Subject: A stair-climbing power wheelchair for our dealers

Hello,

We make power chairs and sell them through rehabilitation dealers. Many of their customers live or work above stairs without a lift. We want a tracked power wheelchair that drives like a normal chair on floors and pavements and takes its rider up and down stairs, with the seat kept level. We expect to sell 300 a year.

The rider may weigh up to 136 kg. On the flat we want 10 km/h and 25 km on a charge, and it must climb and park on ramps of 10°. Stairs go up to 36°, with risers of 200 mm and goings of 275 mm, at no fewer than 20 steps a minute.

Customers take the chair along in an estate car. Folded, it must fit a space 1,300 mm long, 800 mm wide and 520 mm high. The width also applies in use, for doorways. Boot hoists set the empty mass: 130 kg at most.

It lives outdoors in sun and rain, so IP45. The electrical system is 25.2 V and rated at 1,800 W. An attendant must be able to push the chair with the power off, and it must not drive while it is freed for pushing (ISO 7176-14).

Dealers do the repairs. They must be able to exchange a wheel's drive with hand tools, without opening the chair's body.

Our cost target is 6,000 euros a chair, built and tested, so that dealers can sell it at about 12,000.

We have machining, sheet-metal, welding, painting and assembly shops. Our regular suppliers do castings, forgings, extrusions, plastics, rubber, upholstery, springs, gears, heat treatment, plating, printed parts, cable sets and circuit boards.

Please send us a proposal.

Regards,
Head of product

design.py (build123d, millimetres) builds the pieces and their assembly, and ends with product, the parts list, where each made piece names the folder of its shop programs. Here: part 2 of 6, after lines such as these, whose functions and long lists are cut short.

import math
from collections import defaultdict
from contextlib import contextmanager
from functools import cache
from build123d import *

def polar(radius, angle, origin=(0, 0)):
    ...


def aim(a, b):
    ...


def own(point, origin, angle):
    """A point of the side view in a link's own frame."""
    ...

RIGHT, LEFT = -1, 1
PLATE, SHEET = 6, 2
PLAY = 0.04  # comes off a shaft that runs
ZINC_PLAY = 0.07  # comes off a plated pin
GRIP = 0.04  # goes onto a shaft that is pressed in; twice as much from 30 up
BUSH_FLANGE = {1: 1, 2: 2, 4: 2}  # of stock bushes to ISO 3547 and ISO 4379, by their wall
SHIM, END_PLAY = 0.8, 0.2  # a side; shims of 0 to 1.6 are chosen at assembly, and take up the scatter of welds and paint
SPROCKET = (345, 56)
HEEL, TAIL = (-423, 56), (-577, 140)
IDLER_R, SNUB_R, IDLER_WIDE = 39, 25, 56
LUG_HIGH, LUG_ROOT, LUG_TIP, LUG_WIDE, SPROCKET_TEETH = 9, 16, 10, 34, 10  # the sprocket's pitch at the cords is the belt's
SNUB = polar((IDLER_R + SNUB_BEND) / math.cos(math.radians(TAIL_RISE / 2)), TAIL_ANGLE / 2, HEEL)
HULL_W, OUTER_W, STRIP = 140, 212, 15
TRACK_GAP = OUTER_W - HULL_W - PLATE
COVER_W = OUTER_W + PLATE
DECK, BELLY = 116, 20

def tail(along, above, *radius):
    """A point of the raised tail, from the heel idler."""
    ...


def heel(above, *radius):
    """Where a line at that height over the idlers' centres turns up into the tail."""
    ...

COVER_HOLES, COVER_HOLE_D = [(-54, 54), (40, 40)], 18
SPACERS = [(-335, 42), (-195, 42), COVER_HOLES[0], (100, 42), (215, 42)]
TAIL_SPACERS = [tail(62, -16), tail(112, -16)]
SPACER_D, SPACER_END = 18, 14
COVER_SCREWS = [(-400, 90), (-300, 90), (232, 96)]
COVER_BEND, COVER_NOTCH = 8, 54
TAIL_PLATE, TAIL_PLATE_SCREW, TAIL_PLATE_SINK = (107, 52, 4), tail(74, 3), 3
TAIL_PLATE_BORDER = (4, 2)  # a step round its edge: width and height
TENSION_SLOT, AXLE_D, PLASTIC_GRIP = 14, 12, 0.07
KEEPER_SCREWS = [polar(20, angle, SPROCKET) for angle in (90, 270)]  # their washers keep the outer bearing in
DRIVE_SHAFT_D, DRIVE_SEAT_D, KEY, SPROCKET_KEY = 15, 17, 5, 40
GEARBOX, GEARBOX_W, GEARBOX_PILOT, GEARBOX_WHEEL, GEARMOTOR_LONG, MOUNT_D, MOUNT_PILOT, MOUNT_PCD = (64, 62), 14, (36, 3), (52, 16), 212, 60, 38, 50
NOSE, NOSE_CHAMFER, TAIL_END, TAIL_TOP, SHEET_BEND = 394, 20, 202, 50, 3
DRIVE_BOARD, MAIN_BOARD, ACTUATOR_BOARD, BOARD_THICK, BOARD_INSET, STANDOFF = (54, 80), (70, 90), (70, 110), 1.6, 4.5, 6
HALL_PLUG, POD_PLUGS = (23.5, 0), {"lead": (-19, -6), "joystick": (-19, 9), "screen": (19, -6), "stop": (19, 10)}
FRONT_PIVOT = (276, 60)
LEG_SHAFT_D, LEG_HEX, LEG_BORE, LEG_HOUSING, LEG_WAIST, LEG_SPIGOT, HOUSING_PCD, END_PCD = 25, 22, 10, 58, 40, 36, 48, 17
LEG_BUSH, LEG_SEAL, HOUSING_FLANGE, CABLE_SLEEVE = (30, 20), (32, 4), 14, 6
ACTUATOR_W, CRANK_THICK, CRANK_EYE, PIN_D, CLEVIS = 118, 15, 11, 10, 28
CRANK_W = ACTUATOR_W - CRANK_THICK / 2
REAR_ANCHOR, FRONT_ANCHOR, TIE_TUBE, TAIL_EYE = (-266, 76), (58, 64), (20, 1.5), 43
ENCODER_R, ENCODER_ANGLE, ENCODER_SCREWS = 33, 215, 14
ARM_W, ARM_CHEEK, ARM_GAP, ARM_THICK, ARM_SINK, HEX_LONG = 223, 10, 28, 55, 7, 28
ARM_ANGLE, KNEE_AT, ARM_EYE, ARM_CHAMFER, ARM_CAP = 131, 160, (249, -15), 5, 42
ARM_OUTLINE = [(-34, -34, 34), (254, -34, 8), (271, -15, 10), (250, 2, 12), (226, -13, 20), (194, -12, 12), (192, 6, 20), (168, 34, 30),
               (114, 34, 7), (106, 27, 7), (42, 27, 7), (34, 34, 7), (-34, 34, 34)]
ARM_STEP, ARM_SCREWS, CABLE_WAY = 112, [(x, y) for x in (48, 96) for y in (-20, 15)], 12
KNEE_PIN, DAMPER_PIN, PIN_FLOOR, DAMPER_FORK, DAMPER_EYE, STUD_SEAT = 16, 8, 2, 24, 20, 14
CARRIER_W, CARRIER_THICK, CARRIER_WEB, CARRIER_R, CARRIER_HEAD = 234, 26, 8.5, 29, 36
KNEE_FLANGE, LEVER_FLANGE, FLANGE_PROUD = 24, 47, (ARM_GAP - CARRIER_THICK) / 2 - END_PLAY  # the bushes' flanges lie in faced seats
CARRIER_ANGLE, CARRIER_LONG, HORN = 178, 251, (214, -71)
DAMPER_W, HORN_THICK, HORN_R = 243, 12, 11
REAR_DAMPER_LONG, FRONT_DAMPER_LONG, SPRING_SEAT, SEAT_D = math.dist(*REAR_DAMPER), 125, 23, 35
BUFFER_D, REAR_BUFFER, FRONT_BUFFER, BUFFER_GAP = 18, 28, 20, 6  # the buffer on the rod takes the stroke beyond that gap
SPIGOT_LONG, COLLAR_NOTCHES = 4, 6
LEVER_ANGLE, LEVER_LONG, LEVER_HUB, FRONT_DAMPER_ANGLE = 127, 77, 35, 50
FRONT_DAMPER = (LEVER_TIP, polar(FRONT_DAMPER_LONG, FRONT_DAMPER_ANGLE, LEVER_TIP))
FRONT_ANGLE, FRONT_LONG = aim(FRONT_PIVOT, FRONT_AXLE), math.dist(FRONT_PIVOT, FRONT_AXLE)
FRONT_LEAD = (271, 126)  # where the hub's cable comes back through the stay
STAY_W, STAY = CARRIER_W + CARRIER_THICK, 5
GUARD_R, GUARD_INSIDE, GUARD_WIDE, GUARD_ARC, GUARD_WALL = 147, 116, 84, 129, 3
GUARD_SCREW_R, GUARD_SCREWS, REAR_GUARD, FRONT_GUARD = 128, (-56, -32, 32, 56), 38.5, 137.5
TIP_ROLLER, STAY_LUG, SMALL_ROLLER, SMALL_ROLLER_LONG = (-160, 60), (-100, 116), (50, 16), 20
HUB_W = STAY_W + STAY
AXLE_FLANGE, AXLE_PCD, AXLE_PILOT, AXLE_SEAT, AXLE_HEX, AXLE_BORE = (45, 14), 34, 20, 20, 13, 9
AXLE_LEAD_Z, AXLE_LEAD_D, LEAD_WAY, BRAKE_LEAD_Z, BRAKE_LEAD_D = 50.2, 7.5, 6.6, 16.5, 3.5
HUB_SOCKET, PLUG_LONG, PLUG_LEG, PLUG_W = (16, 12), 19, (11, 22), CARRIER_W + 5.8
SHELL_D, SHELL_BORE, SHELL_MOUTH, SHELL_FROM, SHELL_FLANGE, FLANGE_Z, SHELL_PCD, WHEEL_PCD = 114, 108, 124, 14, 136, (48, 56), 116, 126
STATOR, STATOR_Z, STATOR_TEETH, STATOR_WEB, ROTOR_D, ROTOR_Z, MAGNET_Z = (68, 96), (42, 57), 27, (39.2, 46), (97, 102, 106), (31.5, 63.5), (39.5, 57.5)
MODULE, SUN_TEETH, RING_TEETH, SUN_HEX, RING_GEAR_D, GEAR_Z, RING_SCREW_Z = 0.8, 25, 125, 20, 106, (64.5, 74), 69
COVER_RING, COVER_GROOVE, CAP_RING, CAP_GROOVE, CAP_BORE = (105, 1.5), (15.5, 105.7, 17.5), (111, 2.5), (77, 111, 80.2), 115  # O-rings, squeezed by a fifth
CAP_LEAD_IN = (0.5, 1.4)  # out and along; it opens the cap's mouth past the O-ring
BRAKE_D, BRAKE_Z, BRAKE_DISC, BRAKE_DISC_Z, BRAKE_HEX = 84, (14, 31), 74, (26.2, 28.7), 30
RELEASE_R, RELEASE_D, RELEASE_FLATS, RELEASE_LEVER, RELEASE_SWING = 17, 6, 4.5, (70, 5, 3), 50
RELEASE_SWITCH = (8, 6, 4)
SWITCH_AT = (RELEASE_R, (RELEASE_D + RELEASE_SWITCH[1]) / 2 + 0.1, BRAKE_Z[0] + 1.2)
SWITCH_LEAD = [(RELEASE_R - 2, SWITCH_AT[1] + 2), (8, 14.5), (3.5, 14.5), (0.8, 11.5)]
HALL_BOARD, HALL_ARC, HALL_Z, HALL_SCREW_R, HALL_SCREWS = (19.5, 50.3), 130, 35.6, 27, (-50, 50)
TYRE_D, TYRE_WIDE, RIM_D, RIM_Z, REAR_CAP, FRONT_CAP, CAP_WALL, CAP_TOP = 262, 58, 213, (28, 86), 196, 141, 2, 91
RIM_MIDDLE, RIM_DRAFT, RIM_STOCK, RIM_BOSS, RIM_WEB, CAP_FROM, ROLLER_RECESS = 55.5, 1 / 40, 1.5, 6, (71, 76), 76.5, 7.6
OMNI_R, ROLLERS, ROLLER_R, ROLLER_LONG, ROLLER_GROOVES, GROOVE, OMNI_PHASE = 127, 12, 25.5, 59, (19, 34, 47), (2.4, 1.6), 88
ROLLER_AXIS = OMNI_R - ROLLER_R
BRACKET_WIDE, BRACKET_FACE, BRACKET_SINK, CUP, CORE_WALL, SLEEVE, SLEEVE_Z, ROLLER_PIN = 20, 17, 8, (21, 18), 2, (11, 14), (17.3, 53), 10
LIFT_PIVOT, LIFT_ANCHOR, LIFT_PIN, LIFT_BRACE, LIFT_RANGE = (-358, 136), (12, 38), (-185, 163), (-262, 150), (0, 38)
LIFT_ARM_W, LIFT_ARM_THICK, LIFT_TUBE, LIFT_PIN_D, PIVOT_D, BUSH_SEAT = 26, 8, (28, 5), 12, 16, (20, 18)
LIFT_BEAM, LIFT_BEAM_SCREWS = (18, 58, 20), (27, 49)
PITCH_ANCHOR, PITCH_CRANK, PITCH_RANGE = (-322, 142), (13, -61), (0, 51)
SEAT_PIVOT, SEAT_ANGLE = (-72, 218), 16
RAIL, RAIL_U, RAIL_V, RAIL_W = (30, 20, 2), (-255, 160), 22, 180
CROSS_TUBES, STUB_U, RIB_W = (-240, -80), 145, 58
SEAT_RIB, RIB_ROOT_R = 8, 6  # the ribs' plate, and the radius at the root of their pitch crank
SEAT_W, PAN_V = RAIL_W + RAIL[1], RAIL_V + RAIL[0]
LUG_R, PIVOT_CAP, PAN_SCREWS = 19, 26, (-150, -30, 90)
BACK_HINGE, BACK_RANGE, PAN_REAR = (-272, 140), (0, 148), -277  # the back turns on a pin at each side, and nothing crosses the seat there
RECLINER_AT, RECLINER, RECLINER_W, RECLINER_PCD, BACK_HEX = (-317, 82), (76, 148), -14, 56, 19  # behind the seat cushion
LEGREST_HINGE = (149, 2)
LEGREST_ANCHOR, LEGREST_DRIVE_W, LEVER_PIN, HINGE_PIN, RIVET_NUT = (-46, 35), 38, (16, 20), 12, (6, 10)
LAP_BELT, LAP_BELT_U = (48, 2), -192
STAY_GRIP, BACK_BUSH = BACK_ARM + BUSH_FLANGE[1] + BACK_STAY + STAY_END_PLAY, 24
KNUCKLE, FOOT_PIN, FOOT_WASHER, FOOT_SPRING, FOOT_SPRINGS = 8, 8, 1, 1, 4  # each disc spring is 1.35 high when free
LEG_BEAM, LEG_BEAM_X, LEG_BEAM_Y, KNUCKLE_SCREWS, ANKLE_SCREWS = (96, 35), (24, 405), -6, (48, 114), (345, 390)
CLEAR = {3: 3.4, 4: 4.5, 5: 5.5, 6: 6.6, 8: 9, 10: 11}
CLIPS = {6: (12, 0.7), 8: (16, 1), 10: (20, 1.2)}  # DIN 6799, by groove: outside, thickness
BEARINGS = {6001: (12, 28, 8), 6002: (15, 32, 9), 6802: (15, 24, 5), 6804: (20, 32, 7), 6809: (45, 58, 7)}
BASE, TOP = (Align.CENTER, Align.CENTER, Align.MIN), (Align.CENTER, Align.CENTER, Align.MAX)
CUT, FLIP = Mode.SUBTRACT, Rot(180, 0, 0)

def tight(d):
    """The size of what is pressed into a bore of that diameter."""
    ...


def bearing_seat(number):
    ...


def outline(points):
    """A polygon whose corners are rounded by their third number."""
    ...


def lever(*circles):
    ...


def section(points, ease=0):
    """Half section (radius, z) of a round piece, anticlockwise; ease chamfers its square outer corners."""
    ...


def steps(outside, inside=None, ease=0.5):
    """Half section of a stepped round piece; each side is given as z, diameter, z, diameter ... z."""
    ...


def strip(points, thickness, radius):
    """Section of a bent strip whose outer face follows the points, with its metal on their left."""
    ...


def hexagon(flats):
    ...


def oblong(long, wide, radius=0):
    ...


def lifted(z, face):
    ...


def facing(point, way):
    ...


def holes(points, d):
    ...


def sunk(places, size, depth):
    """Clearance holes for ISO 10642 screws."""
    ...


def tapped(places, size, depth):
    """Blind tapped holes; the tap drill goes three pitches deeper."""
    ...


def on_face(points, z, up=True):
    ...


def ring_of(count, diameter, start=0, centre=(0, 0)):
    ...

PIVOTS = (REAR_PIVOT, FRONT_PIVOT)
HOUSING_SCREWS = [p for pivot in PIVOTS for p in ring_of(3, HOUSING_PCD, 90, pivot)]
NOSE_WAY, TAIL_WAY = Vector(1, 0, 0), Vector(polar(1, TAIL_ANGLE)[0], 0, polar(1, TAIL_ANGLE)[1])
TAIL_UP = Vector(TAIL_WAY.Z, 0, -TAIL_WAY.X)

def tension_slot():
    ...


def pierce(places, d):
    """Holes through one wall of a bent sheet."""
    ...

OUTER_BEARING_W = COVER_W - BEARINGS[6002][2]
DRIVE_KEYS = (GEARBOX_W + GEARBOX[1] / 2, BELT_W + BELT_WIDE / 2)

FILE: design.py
@cache
def make_drive_shaft():
    with BuildPart() as shaft:
        revolve(steps((GEARBOX_W + 4, DRIVE_SHAFT_D, HULL_W + PLATE, DRIVE_SEAT_D - 0.02, OUTER_BEARING_W, DRIVE_SHAFT_D, COVER_W), ease=0.3), Axis.Z)
        for z, d in zip(DRIVE_KEYS, (DRIVE_SHAFT_D, DRIVE_SEAT_D)):
            extrude(Plane((d / 2 - 3, 0, z), x_dir=(0, 0, 1), z_dir=(1, 0, 0)) * oblong(SPROCKET_KEY, KEY, KEY / 2), KEY, mode=CUT)
    return shaft.part


MOUNT_W = GEARBOX_W + GEARBOX[1]


@cache
def make_motor_mount():
    """Its spigots line gearbox, inner bearing and hull plate up."""
    (seat, wide), start = bearing_seat(6002), MOUNT_W - GEARBOX_PILOT[1] + 0.5
    with BuildPart() as mount:
        revolve(steps((start, GEARBOX_PILOT[0] - PLAY, MOUNT_W, MOUNT_D, MOUNT_W + 8, MOUNT_PILOT, HULL_W - 8, MOUNT_D, HULL_W, MOUNT_PILOT - PLAY, HULL_W + PLATE),
                      (start, 29, HULL_W + PLATE - wide, seat, HULL_W + PLATE)), Axis.Z)
        holes(ring_of(4, MOUNT_PCD, 45), CLEAR[5])
    return mount.part


@cache
def make_track_motor():
    """Bevel box, planetary stages, brushless motor, brake and encoder cap in a row; either face takes the mount."""
    size, wide = GEARBOX
    with BuildPart() as motor:
        extrude(oblong(size, size, 8), wide / 2, both=True)
        with Locations(Rot(0, -90, 0)):
            add(Solid.revolve(steps((size / 2, 58, 88, 60, 94, 57, 168, 60, 174, 54, 198, 44, GEARMOTOR_LONG), ease=1), 360, Axis.Z))
        Hole(14.1)
        Cylinder(GEARBOX_WHEEL[0] / 2 + 0.5, GEARBOX_WHEEL[1] + 0.1, mode=CUT)
        for up in (True, False):
            with Locations(*on_face(ring_of(4, MOUNT_PCD, 45), wide / 2 if up else -wide / 2, up)):
                Cylinder(2.5, 14, align=TOP, mode=CUT)
            with Locations(*on_face([(0, 0)], wide / 2 if up else -wide / 2, up)):
                Cylinder(GEARBOX_PILOT[0] / 2, GEARBOX_PILOT[1], align=TOP, mode=CUT)
    return motor.part


@cache
def make_track_motor_output():
    """The gearbox's hollow shaft, with its bevel wheel."""
    with BuildPart() as output:
        Cylinder(14, GEARBOX[1] - 1)
        Cylinder(GEARBOX_WHEEL[0] / 2, GEARBOX_WHEEL[1])
        Hole((DRIVE_SHAFT_D + PLAY) / 2)  # the keyed shaft slides in it
        with Locations((DRIVE_SHAFT_D / 2 - 1.6, 0)):
            Box(8, KEY, GEARBOX[1], mode=CUT)
    return output.part


def idler_bore():
    _, d, wide = BEARINGS[6001]
    seat = d - PLASTIC_GRIP
    return -IDLER_WIDE / 2, seat, wide - IDLER_WIDE / 2, 24, IDLER_WIDE / 2 - wide, seat, IDLER_WIDE / 2


@cache
def make_idler():
    groove = LUG_WIDE / 2 + 1
    with BuildPart() as idler:
        revolve(steps((-IDLER_WIDE / 2, 2 * IDLER_R, -groove, 2 * (IDLER_R - LUG_HIGH - 1), groove, 2 * IDLER_R, IDLER_WIDE / 2), idler_bore(), ease=0.3), Axis.Z)
    return idler.part


@cache
def make_snub_roller():
    with BuildPart() as roller:
        revolve(steps((-IDLER_WIDE / 2, 2 * SNUB_R, IDLER_WIDE / 2), idler_bore()), Axis.Z)
    return roller.part


def idler_axle(half):
    collar = IDLER_WIDE / 2 - BEARINGS[6001][2]
    return steps((-half, AXLE_D, -collar, AXLE_D + 4, collar, AXLE_D, half))


@cache
def make_idler_axle():
    with BuildPart() as axle:
        revolve(idler_axle(TRACK_GAP / 2), Axis.Z)
        tapped([facing((0, 0, end * TRACK_GAP / 2), (0, 0, end)) for end in (-1, 1)], 6, 13)
    return axle.part


JACK_Z = (TRACK_GAP + PLATE) / 2 - 0.5


@cache
def make_tension_axle():
    with BuildPart() as axle:
        revolve(idler_axle(TRACK_GAP / 2 + PLATE), Axis.Z)
        holes([facing((0, 0, end * JACK_Z), (1, 0, 0)) for end in (-1, 1)], 4)
    return axle.part


@cache
def make_track_spacer():
    half = TRACK_GAP / 2
    with BuildPart() as spacer:
        revolve(steps((-half, SPACER_END, STRIP - half, SPACER_D, half - STRIP, SPACER_END, half)), Axis.Z)
        tapped([facing((0, 0, end * half), (0, 0, end)) for end in (-1, 1)], 6, 13)
    return spacer.part


@cache
def make_slide_strip():
    sole, back = HEEL[1] - IDLER_R, 38
    ears = [corner for x, z in SPACERS[::-1] for corner in ((x + 24, back, 6), (x + 12, z + 17, 9), (x - 12, z + 17, 9), (x - 24, back, 6))]
    with BuildPart() as slide:
        extrude(outline([(-380, sole + 5, 2), (-366, sole, 20), (288, sole, 20), (302, sole + 5, 2), (250, back, 10), *ears, (-380, back, 4)]), STRIP)
        holes(PIVOTS, LEG_HOUSING + 1)
        holes(SPACERS, SPACER_END + 0.3)
    return slide.part


@cache
def make_tail_strip():
    with BuildPart() as slide:
        extrude(outline([tail(30, -IDLER_R, 3), tail(44, 4, 6), tail(130, 4, 6), tail(142, -IDLER_R, 3)]), STRIP)
        holes(TAIL_SPACERS, SPACER_END + 0.3)
    return slide.part


@cache
def make_outer_plate():
    under, over = BELLY - HEEL[1], 48
    with BuildPart() as plate:
        extrude(outline([heel(under, 36), (SPROCKET[0] + 36, BELLY, 36), (SPROCKET[0] + 36, 104, 36), (-366, 104, 8), (SNUB[0] + 14, 152, 12), (SNUB[0] - 20, 152, 12),
                         tail(42, over, 8), tail(TAIL_END + SHEET, over, 20), tail(TAIL_END + SHEET, under, 24)]), PLATE)
        extrude(tension_slot(), PLATE, mode=CUT)
        holes(PIVOTS, LEG_SPIGOT)
        holes([SPROCKET], bearing_seat(6002)[0])
        sunk(on_face(HOUSING_SCREWS, PLATE), 5, PLATE)
        holes([*COVER_SCREWS, TAIL_PLATE_SCREW], 5)
        holes(KEEPER_SCREWS, 4)
        sunk(on_face([*SPACERS, *TAIL_SPACERS, HEEL, SNUB], PLATE), 6, PLATE)
        for x, long in ((-255, 80), (-125, 100), (158, 80)):
            extrude(Pos(x, 62) * oblong(long, 48, 14), PLATE, mode=CUT)
    return plate.part


@cache
def make_track_cover():
    top, under = DECK - HEEL[1], -37.5
    fold, front, sill, notch = top - COVER_BEND - SHEET, 246, HEEL[1] - 37.5, COVER_NOTCH / 2
    flange = strip([(fold - 1, SHEET), (top, SHEET), (top, HULL_W + PLATE + 0.5 - COVER_W)][::-1], SHEET, COVER_BEND)
    with BuildPart() as cover:
        extrude(outline([heel(under, 38), (-notch, sill), (-notch, 80, 26), (notch, 80, 26), (notch, sill), (274, sill, 1), (front, 58, 10), (front, HEEL[1] + fold), heel(fold),
                         tail(190, fold), tail(190, fold - 3, 0.9), tail(192, fold - 3, 0.9), tail(192, top), tail(211, top - 1, 30), tail(229, 42, 1), tail(213, 26, 2),
                         tail(221, 8, 10), tail(221, 2), tail(208, 2), tail(208, -8), tail(221, -8), tail(212, under, 24)]), SHEET)
        extrude(Plane((-335, HEEL[1], 0), x_dir=(0, 1, 0), z_dir=(1, 0, 0)) * flange, front + 335, dir=(1, 0, 0))
        extrude(Plane((*tail(190, 0), 0), x_dir=(TAIL_UP.X, TAIL_UP.Z, 0), z_dir=(-TAIL_WAY.X, -TAIL_WAY.Z, 0)) * flange, 130, dir=(-TAIL_WAY.X, -TAIL_WAY.Z, 0))
        pierce(COVER_HOLES, COVER_HOLE_D)
        pierce([*COVER_SCREWS, TAIL_PLATE_SCREW], CLEAR[5])
    return cover.part


@cache
def make_tail_plate():
    long, wide, thick = TAIL_PLATE
    with BuildPart() as plate:
        for less, high in ((0, TAIL_PLATE_BORDER[1]), (2 * TAIL_PLATE_BORDER[0], thick)):
            extrude(Pos(long / 2, 0) * oblong(long + wide - less, wide - less, (wide - less) / 2), high)
        chamfer(plate.edges().group_by(Axis.Z)[-1], 1.5)
        with Locations((0, 0, thick)):
            CounterBoreHole(CLEAR[5] / 2, COVER_HOLE_D / 2, TAIL_PLATE_SINK)
    return plate.part


# Leg drives, with z as the distance from the chair's middle

LEG_SHAFT_Z = (CRANK_W + 0.5, ARM_W + HEX_LONG - 0.5)
LEG_BUSHES = (HULL_W, OUTER_W - LEG_BUSH[1])


@cache
def make_leg_housing():
    """Screwed to both plates. The leg only swings, under a high load, so it runs in plain bearings."""
    inside, (seat, long), spigot = HULL_W + PLATE, LEG_BUSH, LEG_SPIGOT - PLAY
    with BuildPart() as housing:
        revolve(steps((HULL_W, spigot, inside, LEG_HOUSING, inside + HOUSING_FLANGE, LEG_WAIST, OUTER_W - HOUSING_FLANGE, LEG_HOUSING, OUTER_W, spigot, COVER_W),
                      (HULL_W, seat, HULL_W + long, seat - 1, LEG_BUSHES[1], seat, OUTER_W + 1, LEG_SEAL[0], COVER_W), ease=0.3), Axis.Z)
        for z in (inside, OUTER_W - HOUSING_FLANGE):
            with Locations(*on_face(ring_of(3, HOUSING_PCD), z)):
                Cylinder(2.5, HOUSING_FLANGE, align=BASE, mode=CUT)
    return housing.part


LEG_SHAFT_STEPS = (LEG_SHAFT_Z[0], LEG_SHAFT_D - PLAY, HULL_W + LEG_BUSH[1] + 0.1, LEG_SHAFT_D + 3.5, LEG_BUSHES[1] - 0.1, LEG_SHAFT_D - PLAY, LEG_SHAFT_Z[1])


@cache
def make_leg_shaft():
    inner, outer = LEG_SHAFT_Z
    with BuildPart() as shaft:
        revolve(steps(LEG_SHAFT_STEPS), Axis.Z)
        for start, end in ((inner, CRANK_W + CRANK_THICK), (ARM_W, outer)):
            with BuildSketch(Plane.XY.offset(start)):
                Circle(LEG_SHAFT_D)
                add(hexagon(LEG_HEX - PLAY), mode=CUT)
            extrude(amount=end - start, mode=CUT)
        holes([(0, 0)], LEG_BORE)
        tapped([*on_face(ring_of(2, END_PCD), outer), *on_face(ring_of(2, END_PCD), inner, up=False)], 4, 10)
    return shaft.part


@cache
def make_end_washer(d):
    """The cable bends away through its slot."""
    with BuildPart() as washer:
        Cylinder(d / 2, 3, align=BASE)
        extrude(oblong(LEG_BORE, LEG_BORE + 6, LEG_BORE / 2), 3, mode=CUT)
        holes(ring_of(2, END_PCD), CLEAR[4])
    return washer.part


@cache
def make_crank(long, hub, hex_turn=0):
    with BuildPart() as crank:
        extrude(lever((0, 0, hub), (long, 0, CRANK_EYE)), CRANK_THICK)
        extrude(Rot(0, 0, hex_turn) * hexagon(LEG_HEX), CRANK_THICK, mode=CUT)
        holes([(long, 0)], PIN_D)
    return crank.part


def clip_end(d, z):
    """A pin's end below z, grooved for a DIN 6799 clip."""
    return z - 4, d - ZINC_PLAY, z - 0.25 - CLIPS[d - 2][1], d - 2, z - 0.2, d - ZINC_PLAY


@cache
def make_clevis_pin(d, grip):
    with BuildPart() as pin:
        revolve(steps((*clip_end(d, -grip), 0, d + 4, 3), ease=0.3), Axis.Z)
    return pin.part


@cache
def make_damper_stud():
    """Pressed through the front lever from behind, up to its flange."""
    with BuildPart() as stud:
        revolve(steps((*clip_end(DAMPER_PIN, -ARM_CHEEK - DAMPER_EYE), -ARM_CHEEK, tight(STUD_SEAT), 0, STUD_SEAT + 4, 1.5), ease=0.3), Axis.Z)
    return stud.part


@cache
def make_tie_spacer():
    with BuildPart() as tube:
        Cylinder(TIE_TUBE[0] / 2, 2 * ACTUATOR_W - TAIL_EYE - 0.4)
        Hole(TIE_TUBE[0] / 2 - TIE_TUBE[1])
    return tube.part


@cache
def make_encoder_head():
    with BuildPart() as head:
        extrude(oblong(10, ENCODER_SCREWS + 8, 2), 4)
        holes([(0, y * ENCODER_SCREWS / 2) for y in (-1, 1)], CLEAR[3])
        with Locations((-8, 0, 0.5)):
            Box(12, 7, 4.5, align=BASE)
    return head.part


# Linear actuators lie along x from their tail pin, whose axis is z; a rod's origin is its own pin.


def round_along(start, end, d, y=0, z=0, mode=Mode.ADD):
    with Locations(Pos(start, y, z) * Rot(0, 90, 0)):
        Cylinder(d / 2, end - start, align=BASE, mode=mode)


def clevis(gap, reach):
    end = math.copysign(11, -reach)
    extrude(outline([(end, -11, 11), (reach, -11), (reach, 11), (end, 11, 11)]), CLEVIS / 2, both=True)
    Box(2 * abs(reach) - 6, 24, gap + 0.4, mode=CUT)
    Hole(PIN_D / 2)


@cache
def make_leg_actuator(long):
    """The motor's worm turns a wheel on the lead screw; the motor lies across the hull."""
    with BuildPart() as case:
        extrude(lever((0, 0, 14), (12, 0, 14)), TAIL_EYE / 2, both=True)
        Hole(PIVOT_D / 2)
        round_along(18, 56, 41)
        extrude(lifted(-20, lever((37, -18, 17), (37, -4, 17))), 36)
        with Locations((37, -18, -20)):
            Cylinder(23, 92, align=TOP)
        round_along(56, long, 28)
        round_along(44, long, 20.2, mode=CUT)
    return case.part


@cache
def make_actuator_rod(long, gap):
    with BuildPart() as rod:
        clevis(gap, -32)
        round_along(-long, -32, 20)
    return rod.part


@cache
def make_eye_rod(long, d, eye, bore, wide):
    with BuildPart() as rod:
        Cylinder(eye / 2, wide)
        round_along(-long, -4, d)
        Hole(bore / 2)
    return rod.part


@cache
def make_lift_actuator():
    with BuildPart() as case:
        clevis(CRANK_THICK, 22)
        extrude(Plane.YZ.offset(22) * lever((0, 0, 21), (0, 42, 23)), 30, dir=(1, 0, 0))
        round_along(52, 150, 44, z=42)
        round_along(52, 200, 36)
        round_along(26, 200, 20.2, mode=CUT)
    return case.part


@cache
def make_pitch_actuator():
    with BuildPart() as case:
        clevis(PLATE, 22)
        round_along(22, 125, 45)
        round_along(125, 190, 38)
        round_along(100, 190, 20.2, mode=CUT)
    return case.part


EYE_WIDE = LEG_BEAM[0] - 2 * LEGREST_DRIVE_W


@cache
def make_lever_pin():
    """Bears in both knuckles; an actuator's eye runs on each journal."""
    (journal, body), half, shoulder = LEVER_PIN, LEG_BEAM[0] / 2 + KNUCKLE, LEGREST_DRIVE_W - EYE_WIDE / 2
    with BuildPart() as pin:
        revolve(steps((-half, journal - ZINC_PLAY, -shoulder, body, shoulder, journal - ZINC_PLAY, half)), Axis.Z)
    return pin.part


@cache
def make_legrest_actuator():
    with BuildPart() as case:
        clevis(PLATE, 22)
        round_along(22, 150, 31)
        round_along(75, 150, 18.2, mode=CUT)
    return case.part


# Legs, with z outward from their inner face

ARM_BODY, ARM_PINS = ARM_CHEEK + ARM_GAP, (((KNEE_AT, 0), KNEE_PIN), (ARM_EYE, DAMPER_PIN))


@cache
def make_rear_arm():
    with BuildPart() as arm:
        extrude(outline(ARM_OUTLINE), ARM_BODY)
        with Locations((ARM_STEP, 0, ARM_CHEEK)):  # the fork for carrier and damper
            Box(200, 100, ARM_GAP, align=(Align.MIN, Align.CENTER, Align.MIN), mode=CUT)
        with Locations((0, 0, HEX_LONG)):
            Cylinder(18, ARM_BODY, align=BASE, mode=CUT)
        extrude(hexagon(LEG_HEX), HEX_LONG, mode=CUT)
        extrude(Pos(100, -2, 16) * oblong(84, CABLE_WAY, 5), ARM_BODY, mode=CUT)
        for centre, d in ARM_PINS:  # blind on both sides, so that the pins can't walk out
            with Locations((*centre, PIN_FLOOR)):
                Cylinder(d / 2, ARM_CHEEK, align=BASE, mode=CUT)
        with Locations(*on_face(ARM_SCREWS, 0, up=False)):
            CounterBoreHole(CLEAR[6] / 2, 5.5, ARM_SINK)
    return arm.part


@cache
def make_arm_cheek():
    thick = ARM_THICK - ARM_BODY
    with BuildPart() as cheek:
        extrude(outline(ARM_OUTLINE), thick)
        chamfer(cheek.edges().group_by(Axis.Z)[-1], ARM_CHAMFER)
        with Locations((0, 0, thick)):
            CounterBoreHole(18, ARM_CAP / 2, 3)
        extrude(Pos(45, -2) * oblong(90, CABLE_WAY, 5), thick - 3.5, mode=CUT)
        for centre, d in ARM_PINS:
            with Locations(centre):
                Cylinder(d / 2, thick - 2.5, align=BASE, mode=CUT)
        tapped(on_face(ARM_SCREWS, 0, up=False), 6, 11)
    return cheek.part

@cache
def make_arm_cap():
    radius = (ARM_CAP + 0.6) / 2  # a rubber plug, prised out by hand
    with BuildPart() as cap:
        revolve(section([(0, 0), (radius, 0), (radius, 3.2), (9, 5, 60), (0, 5)], 0.4), Axis.Z)
    return cap.part


def carrier_features(axle, horn, angle):
    """What both carriers share: the horn thinned for the damper's clevis, and the seat of the hub's axle."""
    low = DAMPER_W - CARRIER_W - HORN_THICK / 2
    with Locations((*horn, low)):
        Cylinder(27, low, align=TOP, mode=CUT)
    with Locations((*horn, low + HORN_THICK)):
        Cylinder(27, CARRIER_THICK, align=BASE, mode=CUT)
    holes([horn], DAMPER_PIN + 0.1)
    holes([axle], AXLE_PILOT)
    holes(ring_of(4, AXLE_PCD, 45 - angle, axle), CLEAR[6])


def flange_seats(d, thick):
    """Both faces are sunk for the bushes' flanges, which leaves the carrier its end play."""
    with Locations(Pos(0, 0, CARRIER_THICK), FLIP):
        Cylinder(d / 2 + 1, thick - FLANGE_PROUD, align=TOP, mode=CUT)


@cache
def make_rear_carrier():
    axle, wall = (CARRIER_LONG, 0), 5
    with BuildPart() as carrier:
        extrude(lever((0, 0, CARRIER_R), (HORN[0] - 22, -CARRIER_R - 14, -14), (*HORN, HORN_R), (*axle, CARRIER_HEAD), (170, CARRIER_R + 100, -100)), CARRIER_THICK)
        extrude(lever((48, 0, CARRIER_R - wall), (*axle, CARRIER_R - wall + 2)), CARRIER_THICK - CARRIER_WEB, mode=CUT)
        extrude(Pos(26, 22) * Rot(0, 0, -30) * oblong(50, CABLE_WAY, 5), CARRIER_THICK - CARRIER_WEB, mode=CUT)
        Hole(KNEE_PIN / 2 + 1)
        holes([polar(GUARD_SCREW_R, REAR_GUARD + GUARD_SCREWS[1] - CARRIER_ANGLE, axle)], CLEAR[6])  # room for the tip of a mudguard screw
        flange_seats(KNEE_FLANGE, BUSH_FLANGE[1])
        carrier_features(axle, HORN, CARRIER_ANGLE)
    return carrier.part


@cache
def make_front_carrier():
    axle, horn = (FRONT_LONG, 0), own(FRONT_DAMPER[1], FRONT_PIVOT, FRONT_ANGLE)
    with BuildPart() as carrier:
        extrude(lever((0, 0, 27), (*axle, CARRIER_HEAD - 4), (*horn, HORN_R), (103, 78, -16)), CARRIER_THICK)
        extrude(lever((44, 0, 16), (*axle, CARRIER_R - 3)), CARRIER_THICK - CARRIER_WEB, mode=CUT)
        Hole(LEVER_HUB / 2 + 2)
        flange_seats(LEVER_FLANGE, BUSH_FLANGE[2])
        way = aim(axle, own(FRONT_LEAD, FRONT_PIVOT, FRONT_ANGLE))  # the hub's cable comes in by a notch, and runs in a groove to its plug
        extrude(Pos(*polar(60, way, axle)) * Rot(0, 0, way) * oblong(100, CABLE_WAY + 1), CARRIER_THICK - CARRIER_WEB, mode=CUT)
        extrude(Pos(*polar(92, way, axle)) * Rot(0, 0, way) * oblong(38, CABLE_WAY + 1, 6), CARRIER_THICK, mode=CUT)
        carrier_features(axle, horn, FRONT_ANGLE)
    return carrier.part


@cache
def make_front_lever():
    with BuildPart() as arm:
        extrude(lever((0, 0, 25), (LEVER_LONG, 0, 12)), ARM_CHEEK)
        Cylinder(LEVER_HUB / 2, ARM_BODY, align=BASE)
        with Locations((0, 0, HEX_LONG)):
            Cylinder(13, ARM_BODY, align=BASE, mode=CUT)
        extrude(hexagon(LEG_HEX), HEX_LONG, mode=CUT)
        holes([(LEVER_LONG, 0)], STUD_SEAT)
    return arm.part


@cache
def make_damper_rod(coil, buffer):
    with BuildPart() as rod:
        Cylinder(9, DAMPER_EYE - 0.4)
        round_along(5, SPRING_SEAT - 4, 15)
        round_along(SPRING_SEAT - 4, SPRING_SEAT, SEAT_D)
        round_along(SPRING_SEAT, SPRING_SEAT + SPIGOT_LONG, coil[0] - 2 * coil[1] - 0.4)
        round_along(SPRING_SEAT, SPRING_SEAT + buffer + 32, 8)
        Hole(DAMPER_PIN / 2 + 0.02)
    return rod.part


@cache
def make_damper_body(long, coil, buffer, notches=0):
    """A spring seat with notches is a collar on the body's thread, and is set with a hook spanner."""
    mouth = SPRING_SEAT + SPIGOT_LONG + buffer + BUFFER_GAP - long
    with BuildPart() as body:
        extrude(outline([(9, -9, 9), (9, 9, 9), (4 - SPRING_SEAT, 9), (4 - SPRING_SEAT, -9)]), DAMPER_FORK / 2, both=True)
        Box(28, 20, HORN_THICK + 0.4, mode=CUT)
        round_along(-SPRING_SEAT, 4 - SPRING_SEAT, SEAT_D)
        for y, z in ring_of(notches, SEAT_D + 1):
            round_along(-SPRING_SEAT, 4 - SPRING_SEAT, 5, y, z, CUT)
        round_along(-SPRING_SEAT - SPIGOT_LONG, -SPRING_SEAT, tight(coil[0] - 2 * coil[1]))
        round_along(mouth, -SPRING_SEAT, 18)
        round_along(mouth, mouth + 42, 8.1, mode=CUT)
        Hole(DAMPER_PIN / 2)
    return body.part


@cache
def make_spring(d, wire, damper):
    with BuildPart() as spring:
        Cylinder(d / 2, damper - 2 * SPRING_SEAT, align=BASE)
        Hole(d / 2 - wire)
    return spring.part


def guard_screws(middle):
    return [polar(GUARD_SCREW_R, middle + angle) for angle in GUARD_SCREWS]


def stay_frame(middle):
    """Two spokes from the axle to the mudguard's screws."""
    screws = guard_screws(middle)
    for first, second in (screws[:2], screws[2:]):
        extrude(lever((0, 0, 27), (*first, 9), (*second, 9)), STAY)
        centre = aim((0, 0), first) + (GUARD_SCREWS[1] - GUARD_SCREWS[0]) / 2
        extrude(lever((*polar(52, centre), 8), (*polar(110, centre - 7), 7), (*polar(110, centre + 7), 7)), STAY, mode=CUT)
    holes(screws, 5)
    Hole(AXLE_PILOT / 2 + 0.15)
    shaft, reach = (0, -RELEASE_R), RELEASE_LEVER[1] + 0.05  # the notch's flanks stop the brake's lever
    extrude(lever((*shaft, reach), *((*polar(30, -90 + end * RELEASE_SWING / 2, shaft), reach) for end in (-1, 1))), STAY, mode=CUT)
    extrude(outline([(-reach, -RELEASE_R), (reach, -RELEASE_R), (reach, 0), (-reach, 0)]), STAY, mode=CUT)
    holes(ring_of(4, AXLE_PCD, 45), CLEAR[6])


@cache
def make_rear_stay():
    """Carries the mudguard and the anti-tip roller. Its small lug and finger take light accessories only, and are no tie-down."""
    with BuildPart() as stay:
        extrude(lever((*TIP_ROLLER, 10), (-22, 103, 10)), STAY)
        extrude(lever((*STAY_LUG, 9), (-62, 92, 11)), STAY)
        extrude(lever((-100, 78, 8), (-8, 4, 12)), STAY)
        extrude(outline([(-116, 107, 1), (-103, 86), (-90, 88), (-102, 94, 4), (-112, 110, 1)]), STAY)
        stay_frame(REAR_GUARD)
        holes([TIP_ROLLER], 6)
        holes([STAY_LUG], 4)
    return stay.part


@cache
def make_front_stay():
    with BuildPart() as stay:
        stay_frame(FRONT_GUARD)
    return stay.part


@cache
def make_mudguard():
    """Hot-stamped with a warning not to free the chair on ramps."""
    lean = GUARD_WIDE * math.tan(math.radians(0.6))
    with BuildPart() as guard:
        revolve(Rot(0, 0, -GUARD_ARC / 2) * section([(GUARD_INSIDE, 0), (GUARD_R, 0), (GUARD_R - lean, GUARD_WIDE), (GUARD_R - lean - 2, GUARD_WIDE),
                                                     (GUARD_R - 2 * lean - 2, GUARD_WALL, 2), (GUARD_INSIDE, GUARD_WALL)]), Axis.Z, GUARD_ARC)
        for end in (-1, 1):  # the ends lean in, for the mould
            split(bisect_by=Plane(Rot(0, 0, end * GUARD_ARC / 2) * Pos(0, -end * 0.01) * Rot(end * 93, 0, 0)))
        holes(guard_screws(0), CLEAR[5])
    return guard.part


@cache
def make_small_roller():
    d, wide = SMALL_ROLLER
    hub, end = SMALL_ROLLER_LONG - wide, SMALL_ROLLER_LONG - 0.4
    with BuildPart() as roller:
        revolve(section([(4.1, 0), (8, 0), (8, hub), (d / 2, hub, 4), (d / 2, end, 4), (4.1, end)], 0.4), Axis.Z)
    return roller.part


# Hub drive. x points down, to the brake's release; the motor's leads leave the axle along y.

AXLE_STEPS = (-HUB_SOCKET[1], AXLE_PILOT - PLAY, 0, *AXLE_FLANGE, AXLE_SEAT, 55, BEARINGS[6802][0], 60, 14.4, 77, BEARINGS[6001][0], 85)


@cache
def make_hub_axle():
    with BuildPart() as axle:
        revolve(steps(AXLE_STEPS, ease=0.3), Axis.Z)
        with BuildSketch(Plane.XY.offset(72)):
            Circle(AXLE_HEX)
            add(hexagon(AXLE_HEX), mode=CUT)
        extrude(amount=5, mode=CUT)
        revolve(steps((-HUB_SOCKET[1], HUB_SOCKET[0], 0, AXLE_BORE, AXLE_LEAD_Z + 4), ease=0), Axis.Z, mode=CUT)
        for z, d in ((AXLE_LEAD_Z, AXLE_LEAD_D), (BRAKE_LEAD_Z, BRAKE_LEAD_D)):
            with Locations(facing((0, 0, z), (0, 1, 0))):
                Cylinder(d / 2, AXLE_SEAT, align=BASE, mode=CUT)
        holes([*ring_of(4, AXLE_PCD, 45), (RELEASE_R, 0)], 6)
        tapped(on_face([(0, 0)], 85), 5, 9)
    return axle.part


@cache
def make_hub_plug():
    """The cable's moulded elbow; it stands on the axle's end, and its lead leaves along x."""
    with BuildPart() as plug:
        Cylinder(HUB_SOCKET[0] / 2, PLUG_LONG, align=BASE)
        round_along(0, PLUG_LEG[1], PLUG_LEG[0], z=HUB_W - HUB_SOCKET[1] - PLUG_W)
    return plug.part


@cache
def make_hub_cover():
    seat, wide = bearing_seat(6809)
    with BuildPart() as cover:
        revolve(steps((1.5, 64, SHELL_FROM - 4, SHELL_MOUTH - 0.4, SHELL_FROM, SHELL_BORE - PLAY, *COVER_GROOVE, SHELL_BORE - PLAY, 20),
                      (1.5, 52, SHELL_FROM - wide, seat, SHELL_FROM, SHELL_BORE - 5, 20), ease=0.3), Axis.Z)
        sunk(on_face(ring_of(6, SHELL_PCD), SHELL_FROM - 4, up=False), 3, 4)
    return cover.part


@cache
def make_hub_shell():
    with BuildPart() as shell:
        revolve(steps((SHELL_FROM, SHELL_MOUTH, 24, SHELL_D, FLANGE_Z[0], SHELL_FLANGE, FLANGE_Z[1], SHELL_D, *CAP_GROOVE, SHELL_D, 82, 38, 87),
                      (SHELL_FROM, SHELL_BORE, GEAR_Z[0] - 0.5, RING_GEAR_D, GEAR_Z[1], 100, 77.5, bearing_seat(6001)[0], 85, 24, 87), ease=0.4), Axis.Z)
        tapped(on_face(ring_of(6, SHELL_PCD), SHELL_FROM, up=False), 3, 7)
        holes([facing((0, 0, RING_SCREW_Z), (1, 0, 0))], 4)  # two set screws key the ring gear
        with Locations(*on_face(ring_of(ROLLERS, WHEEL_PCD), FLANGE_Z[1])):
            Cylinder(2.5, FLANGE_Z[1] - FLANGE_Z[0], align=TOP, mode=CUT)
    return shell.part


@cache
def make_brake():
    """Magnet, springs, armature and pressure plate round the disc; its hub sets the rotor's bearing off the axle's flange."""
    (back, front), (near, far), bore = BRAKE_Z, BRAKE_DISC_Z, AXLE_SEAT + PLAY
    with BuildPart() as brake:
        revolve(steps((back, AXLE_FLANGE[0] + 3, back + 1, BRAKE_D, front), (back, bore, front), ease=0), Axis.Z)
        revolve(steps((near - 2, 38, near - 0.2, BRAKE_DISC + 2, far + 0.2, 38, front), ease=0), Axis.Z, mode=CUT)
        revolve(steps((back, AXLE_SEAT + 4, ROTOR_Z[0]), (back, bore, ROTOR_Z[0]), ease=0), Axis.Z)
        with Locations((RELEASE_R, 0, back)):
            Cylinder(RELEASE_D / 2, 6.2, align=BASE, mode=CUT)
        with Locations((0, AXLE_SEAT / 2, back)):
            Box(BRAKE_LEAD_D, 12, 4.5, align=BASE, mode=CUT)
        with Locations((*SWITCH_AT[:2], back)):
            Box(*RELEASE_SWITCH[:2], SWITCH_AT[2] + RELEASE_SWITCH[2] - back, align=BASE, mode=CUT)
        for a, b in zip(SWITCH_LEAD, SWITCH_LEAD[1:]):
            extrude(lifted(back, lever((*a, 1.2), (*b, 1.2))), 4.5, mode=CUT)
    return brake.part


@cache
def make_release_switch():
    """Closed while the brake is in gear; the release's cam opens it before it lifts the armature."""
    with BuildPart() as switch:
        Box(*RELEASE_SWITCH, align=BASE)
    return switch.part


@cache
def make_brake_disc():
    near, far = BRAKE_DISC_Z
    with BuildPart() as disc:
        with Locations((0, 0, near)):
            Cylinder(BRAKE_DISC / 2, far - near, align=BASE)
        extrude(lifted(near, hexagon(BRAKE_HEX + 0.1)), far - near, mode=CUT)
    return disc.part


def release_flats(play):
    with BuildSketch() as flats:
        Circle((RELEASE_D + play) / 2)
        Rectangle(2 * RELEASE_D, RELEASE_FLATS + play, mode=Mode.INTERSECT)
    return flats.sketch


@cache
def make_brake_release():
    """Its cam draws the armature back and stays past centre; it has a seal of its own in the axle's flange."""
    with BuildPart() as shaft:
        revolve(steps((-0.8, RELEASE_D - PLAY, BRAKE_Z[0] + 6), ease=0), Axis.Z)
        extrude(lifted(-0.8, release_flats(-PLAY)), 1 - STAY)
    return shaft.part


@cache
def make_release_lever():
    long, half, thick = RELEASE_LEVER
    with BuildPart() as arm:
        extrude(outline([(-half, -half, half), (long - 20, -half, 20), (long, -half - 4, half), (long, half + 4, half), (long - 20, half, 20), (-half, half, half)]), thick)
        extrude(release_flats(0.06), thick, mode=CUT)
    return arm.part


HALL_HOLES, PLUG_WAY = [polar(HALL_SCREW_R, angle) for angle in HALL_SCREWS], 13


@cache
def make_stator_carrier():
    near, far = STATOR_WEB
    start = ROTOR_Z[0] + BEARINGS[6804][2]
    with BuildPart() as carrier:
        revolve(steps((start, AXLE_SEAT + 4, near, STATOR[0] + 4, STATOR_Z[0], tight(STATOR[0]), STATOR_Z[1]), (start, AXLE_SEAT - 1.5 * GRIP, far, STATOR[0] - 6, STATOR_Z[1]), ease=0.3), Axis.Z)
        holes(HALL_HOLES, 3)
        holes([HALL_PLUG], PLUG_WAY)
    return carrier.part


@cache
def make_stator():
    (bore, d), (start, end) = STATOR, STATOR_Z
    with BuildPart() as stator:
        revolve(steps((start, bore + 7, end), (start, bore, end), ease=0), Axis.Z)
        with PolarLocations(bore / 2 + 7.6, STATOR_TEETH), Locations((0, 0, (start + end) / 2)):
            Box(9, 7.4, end - start + 6)
        with PolarLocations(d / 2 - 1.3, STATOR_TEETH), Locations((0, 0, (start + end) / 2)):
            Box(2.2, 8.6, end - start)
    return stator.part


@cache
def make_rotor():
    """Magnets in their iron ring."""
    (bore, seat, d), (start, end), (near, far) = ROTOR_D, ROTOR_Z, MAGNET_Z
    with BuildPart() as rotor:
        revolve(steps((start, d, end), (start, seat, near, bore, far, seat, end), ease=0), Axis.Z)
        with PolarLocations(bore / 2, 30), Locations((0, 0, near)):
            Box(4.6, 0.8, far - near, align=BASE, mode=CUT)
    return rotor.part


@cache
def make_rotor_cover():
    """Carries the magnet ring's inner end; the brake's disc slides on its hexagon."""
    (seat, wide), start = bearing_seat(6804), ROTOR_Z[0]
    with BuildPart() as cover:
        revolve(steps((start, ROTOR_D[1] - PLAY, start + 3.5), (start, ROTOR_D[1] - 6, start + 3.5), ease=0), Axis.Z)
        revolve(steps((start - 1, BRAKE_HEX + 6, start, ROTOR_D[1] - 6, start + 2, seat + 5, start + wide), (start - 1, seat - 3, start, seat, start + wide), ease=0), Axis.Z)
        extrude(lifted(start - 1, hexagon(BRAKE_HEX)), BRAKE_DISC_Z[0] - start + 0.3)
        Hole(AXLE_SEAT / 2 + 2.5)
    return cover.part


@cache
def make_rotor_hub():
    (seat, wide), end, rim = bearing_seat(6802), ROTOR_Z[1], tight(ROTOR_D[1]) / 2
    with BuildPart() as hub:
        revolve(section([(SUN_HEX / 2, end - 2.3), (ROTOR_D[0] / 2, end - 2.3), (ROTOR_D[0] / 2, end - 5.5, 0), (rim, end - 5.5), (rim, end), (SUN_HEX / 2, end)], 0.3), Axis.Z)
        revolve(steps((55, seat + 7, end - 1), (55, seat, 55 + wide, SUN_HEX, end - 1), ease=0.3), Axis.Z)
        extrude(lifted(55 + wide, hexagon(SUN_HEX + PLAY)), end, mode=CUT)
    return hub.part


@cache
def make_sun_gear():
    """Gears stand at their pitch circles; the sun floats on its hexagon."""
    with BuildPart() as sun:
        extrude(lifted(60.3, hexagon(SUN_HEX)), ROTOR_Z[1] - 60)
        revolve(steps((ROTOR_Z[1], MODULE * SUN_TEETH - 0.2, 71.6), ease=0), Axis.Z)
        Cylinder(7.6, GEAR_Z[1], align=BASE, mode=CUT)
    return sun.part


@cache
def make_ring_gear():
    """Its shield keeps the gears' grease from the motor."""
    start, end = GEAR_Z
    with BuildPart() as ring:
        revolve(steps((start - 0.4, tight(RING_GEAR_D), end), (start - 0.4, SUN_HEX + 2, start, MODULE * RING_TEETH, end), ease=0), Axis.Z)
        with Locations(*(facing((side * (SHELL_D / 2 - 5.1), 0, RING_SCREW_Z), (side, 0, 0)) for side in (RIGHT, LEFT))):
            Cylinder(2.05, 3, align=BASE, mode=CUT)
    return ring.part


@cache
def make_planet_carrier():
    orbit, planet = MODULE * (RING_TEETH + SUN_TEETH) / 4, MODULE * (RING_TEETH - SUN_TEETH) / 4
    with BuildPart() as carrier:
        extrude(lifted(72, lever(*((*p, 9) for p in ring_of(3, 2 * orbit)))), 4.6)
        with Locations((0, 0, 65)), PolarLocations(orbit, 3):
            Cylinder(planet - 0.2, 7, align=BASE)
        extrude(lifted(72, hexagon(AXLE_HEX + PLAY)), 5, mode=CUT)
    return carrier.part


@cache
def make_hall_board():
    inner, outer = HALL_BOARD
    with BuildPart() as board:
        revolve(Rot(0, 0, -HALL_ARC / 2) * section([(inner, 0), (outer, 0), (outer, BOARD_THICK), (inner, BOARD_THICK)]), Axis.Z, HALL_ARC)
        holes(HALL_HOLES, 3.2)
    return board.part


# Wheels, along the same axle


def rim_bed(z):
    """The bed narrows outward, for the die; the tyre is pushed up this taper."""
    return RIM_D / 2 - RIM_DRAFT * (z - RIM_MIDDLE), z


@cache
def make_rim(stock=0):
    """Its dished web is screwed to the hub's flange from outside. With stock it is the casting."""
    (start, end), (back, front), face, seat, bore, lean = RIM_Z, RIM_WEB, FLANGE_Z[1], REAR_CAP / 2, SHELL_D / 2 + 0.1 - stock, stock / 8
    with BuildPart() as rim:
        revolve(section([(RIM_D / 2 - 3.5, start), rim_bed(start), (*rim_bed(end + 1), 3), (seat + 0.3, end + 1), (seat, front), (seat - 6, front, 4), (72, face + RIM_BOSS, 4),
                         (bore, face + RIM_BOSS), (bore - lean, face - stock), (73 - 1.4 * stock, face - stock), (seat - 4, back, 4), (RIM_D / 2 - 4.7, back, 3)]), Axis.Z)
        if not stock:
            holes(ring_of(ROLLERS // 2, WHEEL_PCD), CLEAR[5])
    return rim.part


@cache
def make_tyre():
    half = TYRE_WIDE / 2
    inner, outer = (rim_bed(RIM_MIDDLE + z)[0] for z in (1 - half, half - 1))
    with BuildPart() as tyre:
        revolve(section([(inner, 1 - half), (inner + 2, -half), (TYRE_D / 2, -half, 21), (TYRE_D / 2, half, 21), (outer + 2, half), (outer, half - 1)]), Axis.Z)
    return tyre.part


def dome(radius, edge, inset):
    """A wheel cap's face: a shallow dome on a drafted skirt that turns in at z = edge."""
    r, top = radius - inset, CAP_TOP - inset
    return [(r, CAP_FROM), (r - 0.1, edge - inset, 3 - inset), (r / 2, top, 3 * r), (0, top)]


@cache
def make_wheel_cap(radius, edge):
    top, mouth, (out, along) = CAP_TOP - CAP_WALL, CAP_BORE / 2 + 0.1, CAP_LEAD_IN
    with BuildPart() as cap:
        revolve(section(dome(radius, edge, 0) + dome(radius, edge, CAP_WALL)[::-1]), Axis.Z)
        with BuildPart(mode=Mode.PRIVATE) as grip:  # it grips the hub's O-ring
            revolve(section([(mouth, CAP_FROM + along), (mouth + out, CAP_FROM), (CAP_BORE / 2 + 1.2, CAP_FROM), (CAP_BORE / 2 + 1.35, top), (CAP_BORE / 2 - 0.05, top)]), Axis.Z)
            revolve(section([(0, CAP_FROM), *dome(radius, edge, CAP_WALL / 2)]), Axis.Z, mode=Mode.INTERSECT)
        add(grip.part)
    return cap.part


def roller_radius(z):
    return math.sqrt(OMNI_R**2 - z**2) - ROLLER_AXIS


def roller_hollow():
    """The cup that takes bracket and neighbour, the sleeve's bore, and the recess for the pin's head."""
    return [(0, 0), (CUP[0], 0), (CUP[0] - 1, CUP[1] - 4.3), (12, CUP[1] + 1), (SLEEVE[1] / 2, CUP[1] + 1), (SLEEVE[1] / 2, SLEEVE_Z[1] - 1), (ROLLER_RECESS, SLEEVE_Z[1] - 1), (ROLLER_RECESS + 0.2, ROLLER_LONG), (0, ROLLER_LONG)]


@cache
def make_roller_core(stock=0):
    """The stiff cup under the tread. With stock it is the casting."""
    bore, end = SLEEVE[1] / 2 - stock, SLEEVE_Z[1] - 1
    with BuildPart() as core:
        revolve(section([(CUP[0], 0), (CUP[0] + CORE_WALL, 0), (CUP[0] + CORE_WALL - 0.8, CUP[1] - 3.4), (SLEEVE[1] / 2 + 3, CUP[1] + 4.6),
                         (SLEEVE[1] / 2 + 2.3, end), (bore - 2.5 * stock, end), (bore, CUP[1] + 1), *roller_hollow()[3:1:-1]]), Axis.Z)
    return core.part


@cache
def make_roller():
    with BuildPart() as roller:
        add(roller_body())
        add(make_roller_core(), mode=CUT)
    return roller.part


def roller_body():
    with BuildPart() as roller:
        with BuildSketch(Plane.XZ):
            with BuildLine():
                crown = ThreePointArc(*((roller_radius(z), z) for z in (0, ROLLER_LONG / 2, ROLLER_LONG)))
                Polyline(crown @ 1, (0, ROLLER_LONG), (0, 0), crown @ 0)
            make_face()
            for z in ROLLER_GROOVES:
                floor = roller_radius(z) - GROOVE[1]
                Polygon((floor, z - GROOVE[0] / 2 + 0.3), (floor + 4, z - GROOVE[0] / 2 - 0.3), (floor + 4, z + GROOVE[0] / 2 + 0.3), (floor, z + GROOVE[0] / 2 - 0.3), align=None, mode=CUT)
        revolve(axis=Axis.Z)
        revolve(section(roller_hollow()), Axis.Z, mode=CUT)
    return roller.part


@cache
def make_roller_sleeve():
    with BuildPart() as sleeve:
        revolve(steps((SLEEVE_Z[0], tight(SLEEVE[1]), SLEEVE_Z[1]), (SLEEVE_Z[0], SLEEVE[0], SLEEVE_Z[1]), ease=0.3), Axis.Z)
    return sleeve.part


@cache
def make_roller_pin():
    """Pressed into the bracket up to its shoulder; a punch drives it out from behind."""
    end = SLEEVE_Z[1] + 0.2
    with BuildPart() as pin:
        revolve(steps((BRACKET_FACE - ROLLER_PIN, tight(ROLLER_PIN), BRACKET_FACE, SLEEVE[0] - ZINC_PLAY, end, SLEEVE[1], end + 3), ease=0.3), Axis.Z)
    return pin.part


BRACKET_SCREW = -9  # degrees behind the roller's big end


def bracket_section():
    """x runs along the roller's axis from its big end, y out from the wheel's centre."""
    with BuildSketch() as profile:
        add(outline([(-22, 50), (6, 50), (6, 66, 1), (-3, 71, 3), (-3, 82, 3), (8, 90, 3), (BRACKET_FACE, 92, 2), (BRACKET_FACE, 109, 1), (8.5, 109, 1),
                     (7, 101, 3), (-10, 84, 4), (-14, 72, 4), (-22, 63, 1)]))
        Circle(SHELL_D / 2 + 0.05, mode=CUT)
    return profile.sketch


@cache
def make_roller_bracket():
    with BuildPart() as bracket:
        extrude(bracket_section(), BRACKET_WIDE / 2, both=True)
        with Locations((*polar(WHEEL_PCD / 2, 90 - BRACKET_SCREW), BRACKET_WIDE / 2)):
            CounterBoreHole(CLEAR[5] / 2, 4.5, BRACKET_SINK)
        with Locations(facing((BRACKET_FACE, ROLLER_AXIS, 0), (1, 0, 0))):
            Cylinder(ROLLER_PIN / 2, 16, align=TOP, mode=CUT)
    return bracket.part


# Seat lift


@cache
def make_lift_brace(long):
    with BuildPart() as tube:
        Cylinder(LIFT_TUBE[0] / 2, long)
        Hole(LIFT_TUBE[0] / 2 - LIFT_TUBE[1])
    return tube.part


@cache
def make_bushed_tube(long):
    with BuildPart() as tube:
        add(make_lift_brace(long))
        with Locations(*(facing((0, 0, end * long / 2), (0, 0, end)) for end in (-1, 1))):
            Cylinder(BUSH_SEAT[0] / 2, BUSH_SEAT[1], align=TOP, mode=CUT)
            with Locations((0, 0, -BUSH_SEAT[1])):  # the drill's point
                Cone(0, BUSH_SEAT[0] / 2, 0.3 * BUSH_SEAT[0], align=TOP, mode=CUT)
    return tube.part


LIFT_TUBES, TUBE_END = (LIFT_PIVOT, LIFT_BRACE, SEAT_PIVOT), BUSH_FLANGE[2] + SHIM + END_PLAY
TIE_HALF = HULL_W + PLATE - 0.2  # tie rods and lift shaft bear in the hull plates


@cache
def make_lift_arm():
    with BuildPart() as arm:
        extrude(lever((*LIFT_PIVOT, 18), (-190, 158, 26), (-98, 176, 22), (*SEAT_PIVOT, 18), (-124, 222, -26), (-262, 150, 22)), LIFT_ARM_THICK)
        holes(LIFT_TUBES, LIFT_TUBE[0] + 0.3)
        holes([LIFT_PIN], LIFT_PIN_D)
    return arm.part


@cache
def make_pitch_lug():
    with BuildPart() as lug:
        extrude(lever((*LIFT_PIVOT, 18), (*PITCH_ANCHOR, CRANK_EYE)), PLATE)
        holes([LIFT_PIVOT], LIFT_TUBE[0] + 0.3)
        holes([PITCH_ANCHOR], PIN_D)
    return lug.part


@cache
def make_lift_beam():
    """Lies flat across the hull; its origin is the lift actuator's tail pin."""
    (near, far, thick), lug = LIFT_BEAM, CRANK_THICK / 2
    with BuildPart() as beam:
        extrude(outline([(near, -HULL_W), (far, -HULL_W), (far, HULL_W), (near, HULL_W), (near, lug, 3), (-10, lug, 2), (-10, -lug, 2), (near, -lug, 3)]), thick / 2, both=True)
        with Locations(Rot(90, 0, 0)):
            Cylinder(PIN_D / 2, 2 * CRANK_THICK, mode=CUT)
        tapped([facing((x, end * HULL_W, 0), (0, end, 0)) for x in LIFT_BEAM_SCREWS for end in (-1, 1)], 8, 17)
    return beam.part


@cache
def make_pivot_shaft(half, d=PIVOT_D, screw=8):
    with BuildPart() as shaft:
        revolve(steps((-half, d - PLAY, half)), Axis.Z)
        tapped([facing((0, 0, end * half), (0, 0, end)) for end in (-1, 1)], screw, 2 * screw + 2)
    return shaft.part


@cache
def make_pivot_cap():
    with BuildPart() as cap:
        revolve(section([(0, -13), (4, -13), (4, -3), (3.1, -3), (3.1, 0), (PIVOT_CAP / 2, 0), (PIVOT_CAP / 2, 3.5), (6, 5, 20), (0, 5)], 0.6), Axis.Z)
        holes(ring_of(2, 18), 3)  # for a pin spanner
    return cap.part


# Seat frame


def box_section(high, wide):
    with BuildSketch() as box:
        RectangleRounded(wide, high, 3)
        RectangleRounded(wide - 2 * RAIL[2], high - 2 * RAIL[2], 1, mode=CUT)
    return box.sketch


@cache
def make_box_tube(long):
    with BuildPart() as tube:
        extrude(box_section(RAIL[0], RAIL[0]), long / 2, both=True)
    return tube.part


NOSE_SCREWS, HINGE_HALF = (-35, 35), RIB_W + SEAT_RIB + 0.3


@cache
def make_seat_stub():
    with BuildPart() as tube:
        add(make_box_tube(RAIL_W - RIB_W - SEAT_RIB))
        with Locations(*(facing((0, 0, z), (1, 0, 0)) for z in NOSE_SCREWS)):
            Cylinder(RIVET_NUT[0] / 2, RAIL[0], align=BASE, mode=CUT)
    return tube.part


@cache
def make_seat_rail():
    """Lies along z from its rear end."""
    with BuildPart() as rail:
        extrude(box_section(*RAIL[:2]), RAIL_U[1] - RAIL_U[0])
        with Locations(*(facing((0, 0, u - RAIL_U[0]), (0, 1, 0)) for u in PAN_SCREWS)):
            Cylinder(RIVET_NUT[0] / 2, RAIL[0], align=BASE, mode=CUT)
        holes([facing((0, 0, LAP_BELT_U - RAIL_U[0]), (1, 0, 0))], CLEAR[6])
    return rail.part


@cache
def make_tube_plug():
    high, wide, wall = RAIL
    with BuildPart() as plug:
        extrude(oblong(wide - 0.4, high - 0.4, 3), 2)
        extrude(oblong(wide - 2 * wall + GRIP, high - 2 * wall + GRIP, 1), -10)
        extrude(oblong(wide - 2 * wall - 3, high - 2 * wall - 3, 1), -10, mode=CUT)
    return plug.part


@cache
def make_seat_rib():
    start, top = CROSS_TUBES[1] + RAIL[0] / 2, PAN_V - 0.5
    with BuildPart() as rib:
        extrude(outline([(start, RAIL_V), (-LUG_R, RAIL_V, RIB_ROOT_R), (-LUG_R, 0), (LUG_R, 0), (LUG_R, RAIL_V, RIB_ROOT_R), (47, RAIL_V, RIB_ROOT_R), (50, 15, 3), (123, 15, 3),
                         (129, -14, 8), (150, -22, 14), (170, -8, 14), (166, 22), (RAIL_U[1], top, 3), (start, top)]), SEAT_RIB)
        extrude(lever((0, 0, LUG_R), (*PITCH_CRANK, CRANK_EYE)), SEAT_RIB)
        holes([PITCH_CRANK], PIN_D)
        Hole(PIVOT_D / 2 + 0.1)
        holes([LEGREST_HINGE], HINGE_PIN + 2)
    return rib.part


@cache
def make_seat_lug():
    with BuildPart() as lug:
        extrude(outline([(-LUG_R, PAN_V - 10, 2), (-LUG_R, -LUG_R, 15), (LUG_R - 2, -LUG_R, 15), (LUG_R - 2, PAN_V - 10, 2)]), PLATE)
        Hole(PIVOT_D / 2 + 0.1)
    return lug.part


@cache
def make_legrest_lug():
    """It cradles the front cross tube, and takes a legrest actuator's tail."""
    (u, v), face, under = LEGREST_ANCHOR, CROSS_TUBES[1] + RAIL[0] / 2, RAIL_V - 7
    with BuildPart() as lug:
        extrude(outline([(face, RAIL_V), (face - 24, RAIL_V), (face - 24, under, 3), (face + 4, under, 6), (u + 13, v - 11, 11), (u + 13, v + 13, 11), (face, PAN_V - 1)]), PLATE)
        holes([LEGREST_ANCHOR], PIN_D)
    return lug.part


BELT_ANCHOR = (LAP_BELT_U, RAIL_V + RAIL[0] / 2)


@cache
def make_back_bracket():
    """Carries the back's pivot and one end of the recliner's shaft, so that the stay's force closes within it."""
    with BuildPart() as bracket:
        extrude(lever((*BACK_HINGE, 19), (*RECLINER_AT, 18), (RAIL_U[0] + 4, RAIL_V + 12, 5), (RAIL_U[0] + 75, RAIL_V + 12, 5), (RAIL_U[0] + 72, 108, -55)), PLATE)
        extrude(lever((-274, 107, 7), (-286, 81, 7), (-259, 66, 7)), PLATE, mode=CUT)
        holes([BACK_HINGE, RECLINER_AT], BACK_BUSH)
        holes([BELT_ANCHOR], CLEAR[6])
    return bracket.part


RECLINER_SCREWS = ring_of(4, RECLINER_PCD, 45, RECLINER_AT)


@cache
def make_recliner_bracket():
    """Takes the gearmotor's torque under the seat pan. It cradles the rear cross tube and is welded on three of its sides."""
    back, front, strap, top = RAIL_U[0], RAIL_U[0] + RAIL[0], 12, PAN_V - 1
    with BuildPart() as bracket:
        extrude(outline([(back, RAIL_V), (back, top), (PAN_REAR - 5, top, 4), (PAN_REAR - 5, RECLINER_AT[1]), RECLINER_AT, polar(RECLINER[0] / 2 - 0.5, 235, RECLINER_AT), (back - 18, RAIL_V - strap, 6),
                         (front + strap, RAIL_V - strap, 6), (front + strap, PAN_V - 3, 4), (front, PAN_V - 3), (front, RAIL_V)]), PLATE)
        with Locations(RECLINER_AT):
            Cylinder(RECLINER[0] / 2, PLATE, align=BASE)
        holes([RECLINER_AT], 30)
        holes(RECLINER_SCREWS, CLEAR[8])
    return bracket.part


@cache
def make_recliner():
    with BuildPart() as case:
        revolve(steps((0, RECLINER[0], 70, RECLINER[0] - 2, 74, RECLINER[0], RECLINER[1]), (0, 32.2, RECLINER[1]), ease=1), Axis.Z)
        with Locations(*ring_of(4, RECLINER_PCD, 45)):
            Cylinder(4, 18, align=BASE, mode=CUT)
    return case.part

@cache
def make_recliner_output():
    with BuildPart() as output:
        Cylinder(16, RECLINER[1] + 14, align=BASE)
        extrude(hexagon(BACK_HEX + 0.05), RECLINER[1] + 14, mode=CUT)
        with Locations(facing((0, 0, RECLINER[1] + 7), (0, 1, 0))):
            Cylinder(2.5, 16, align=BASE, mode=CUT)
    return output.part
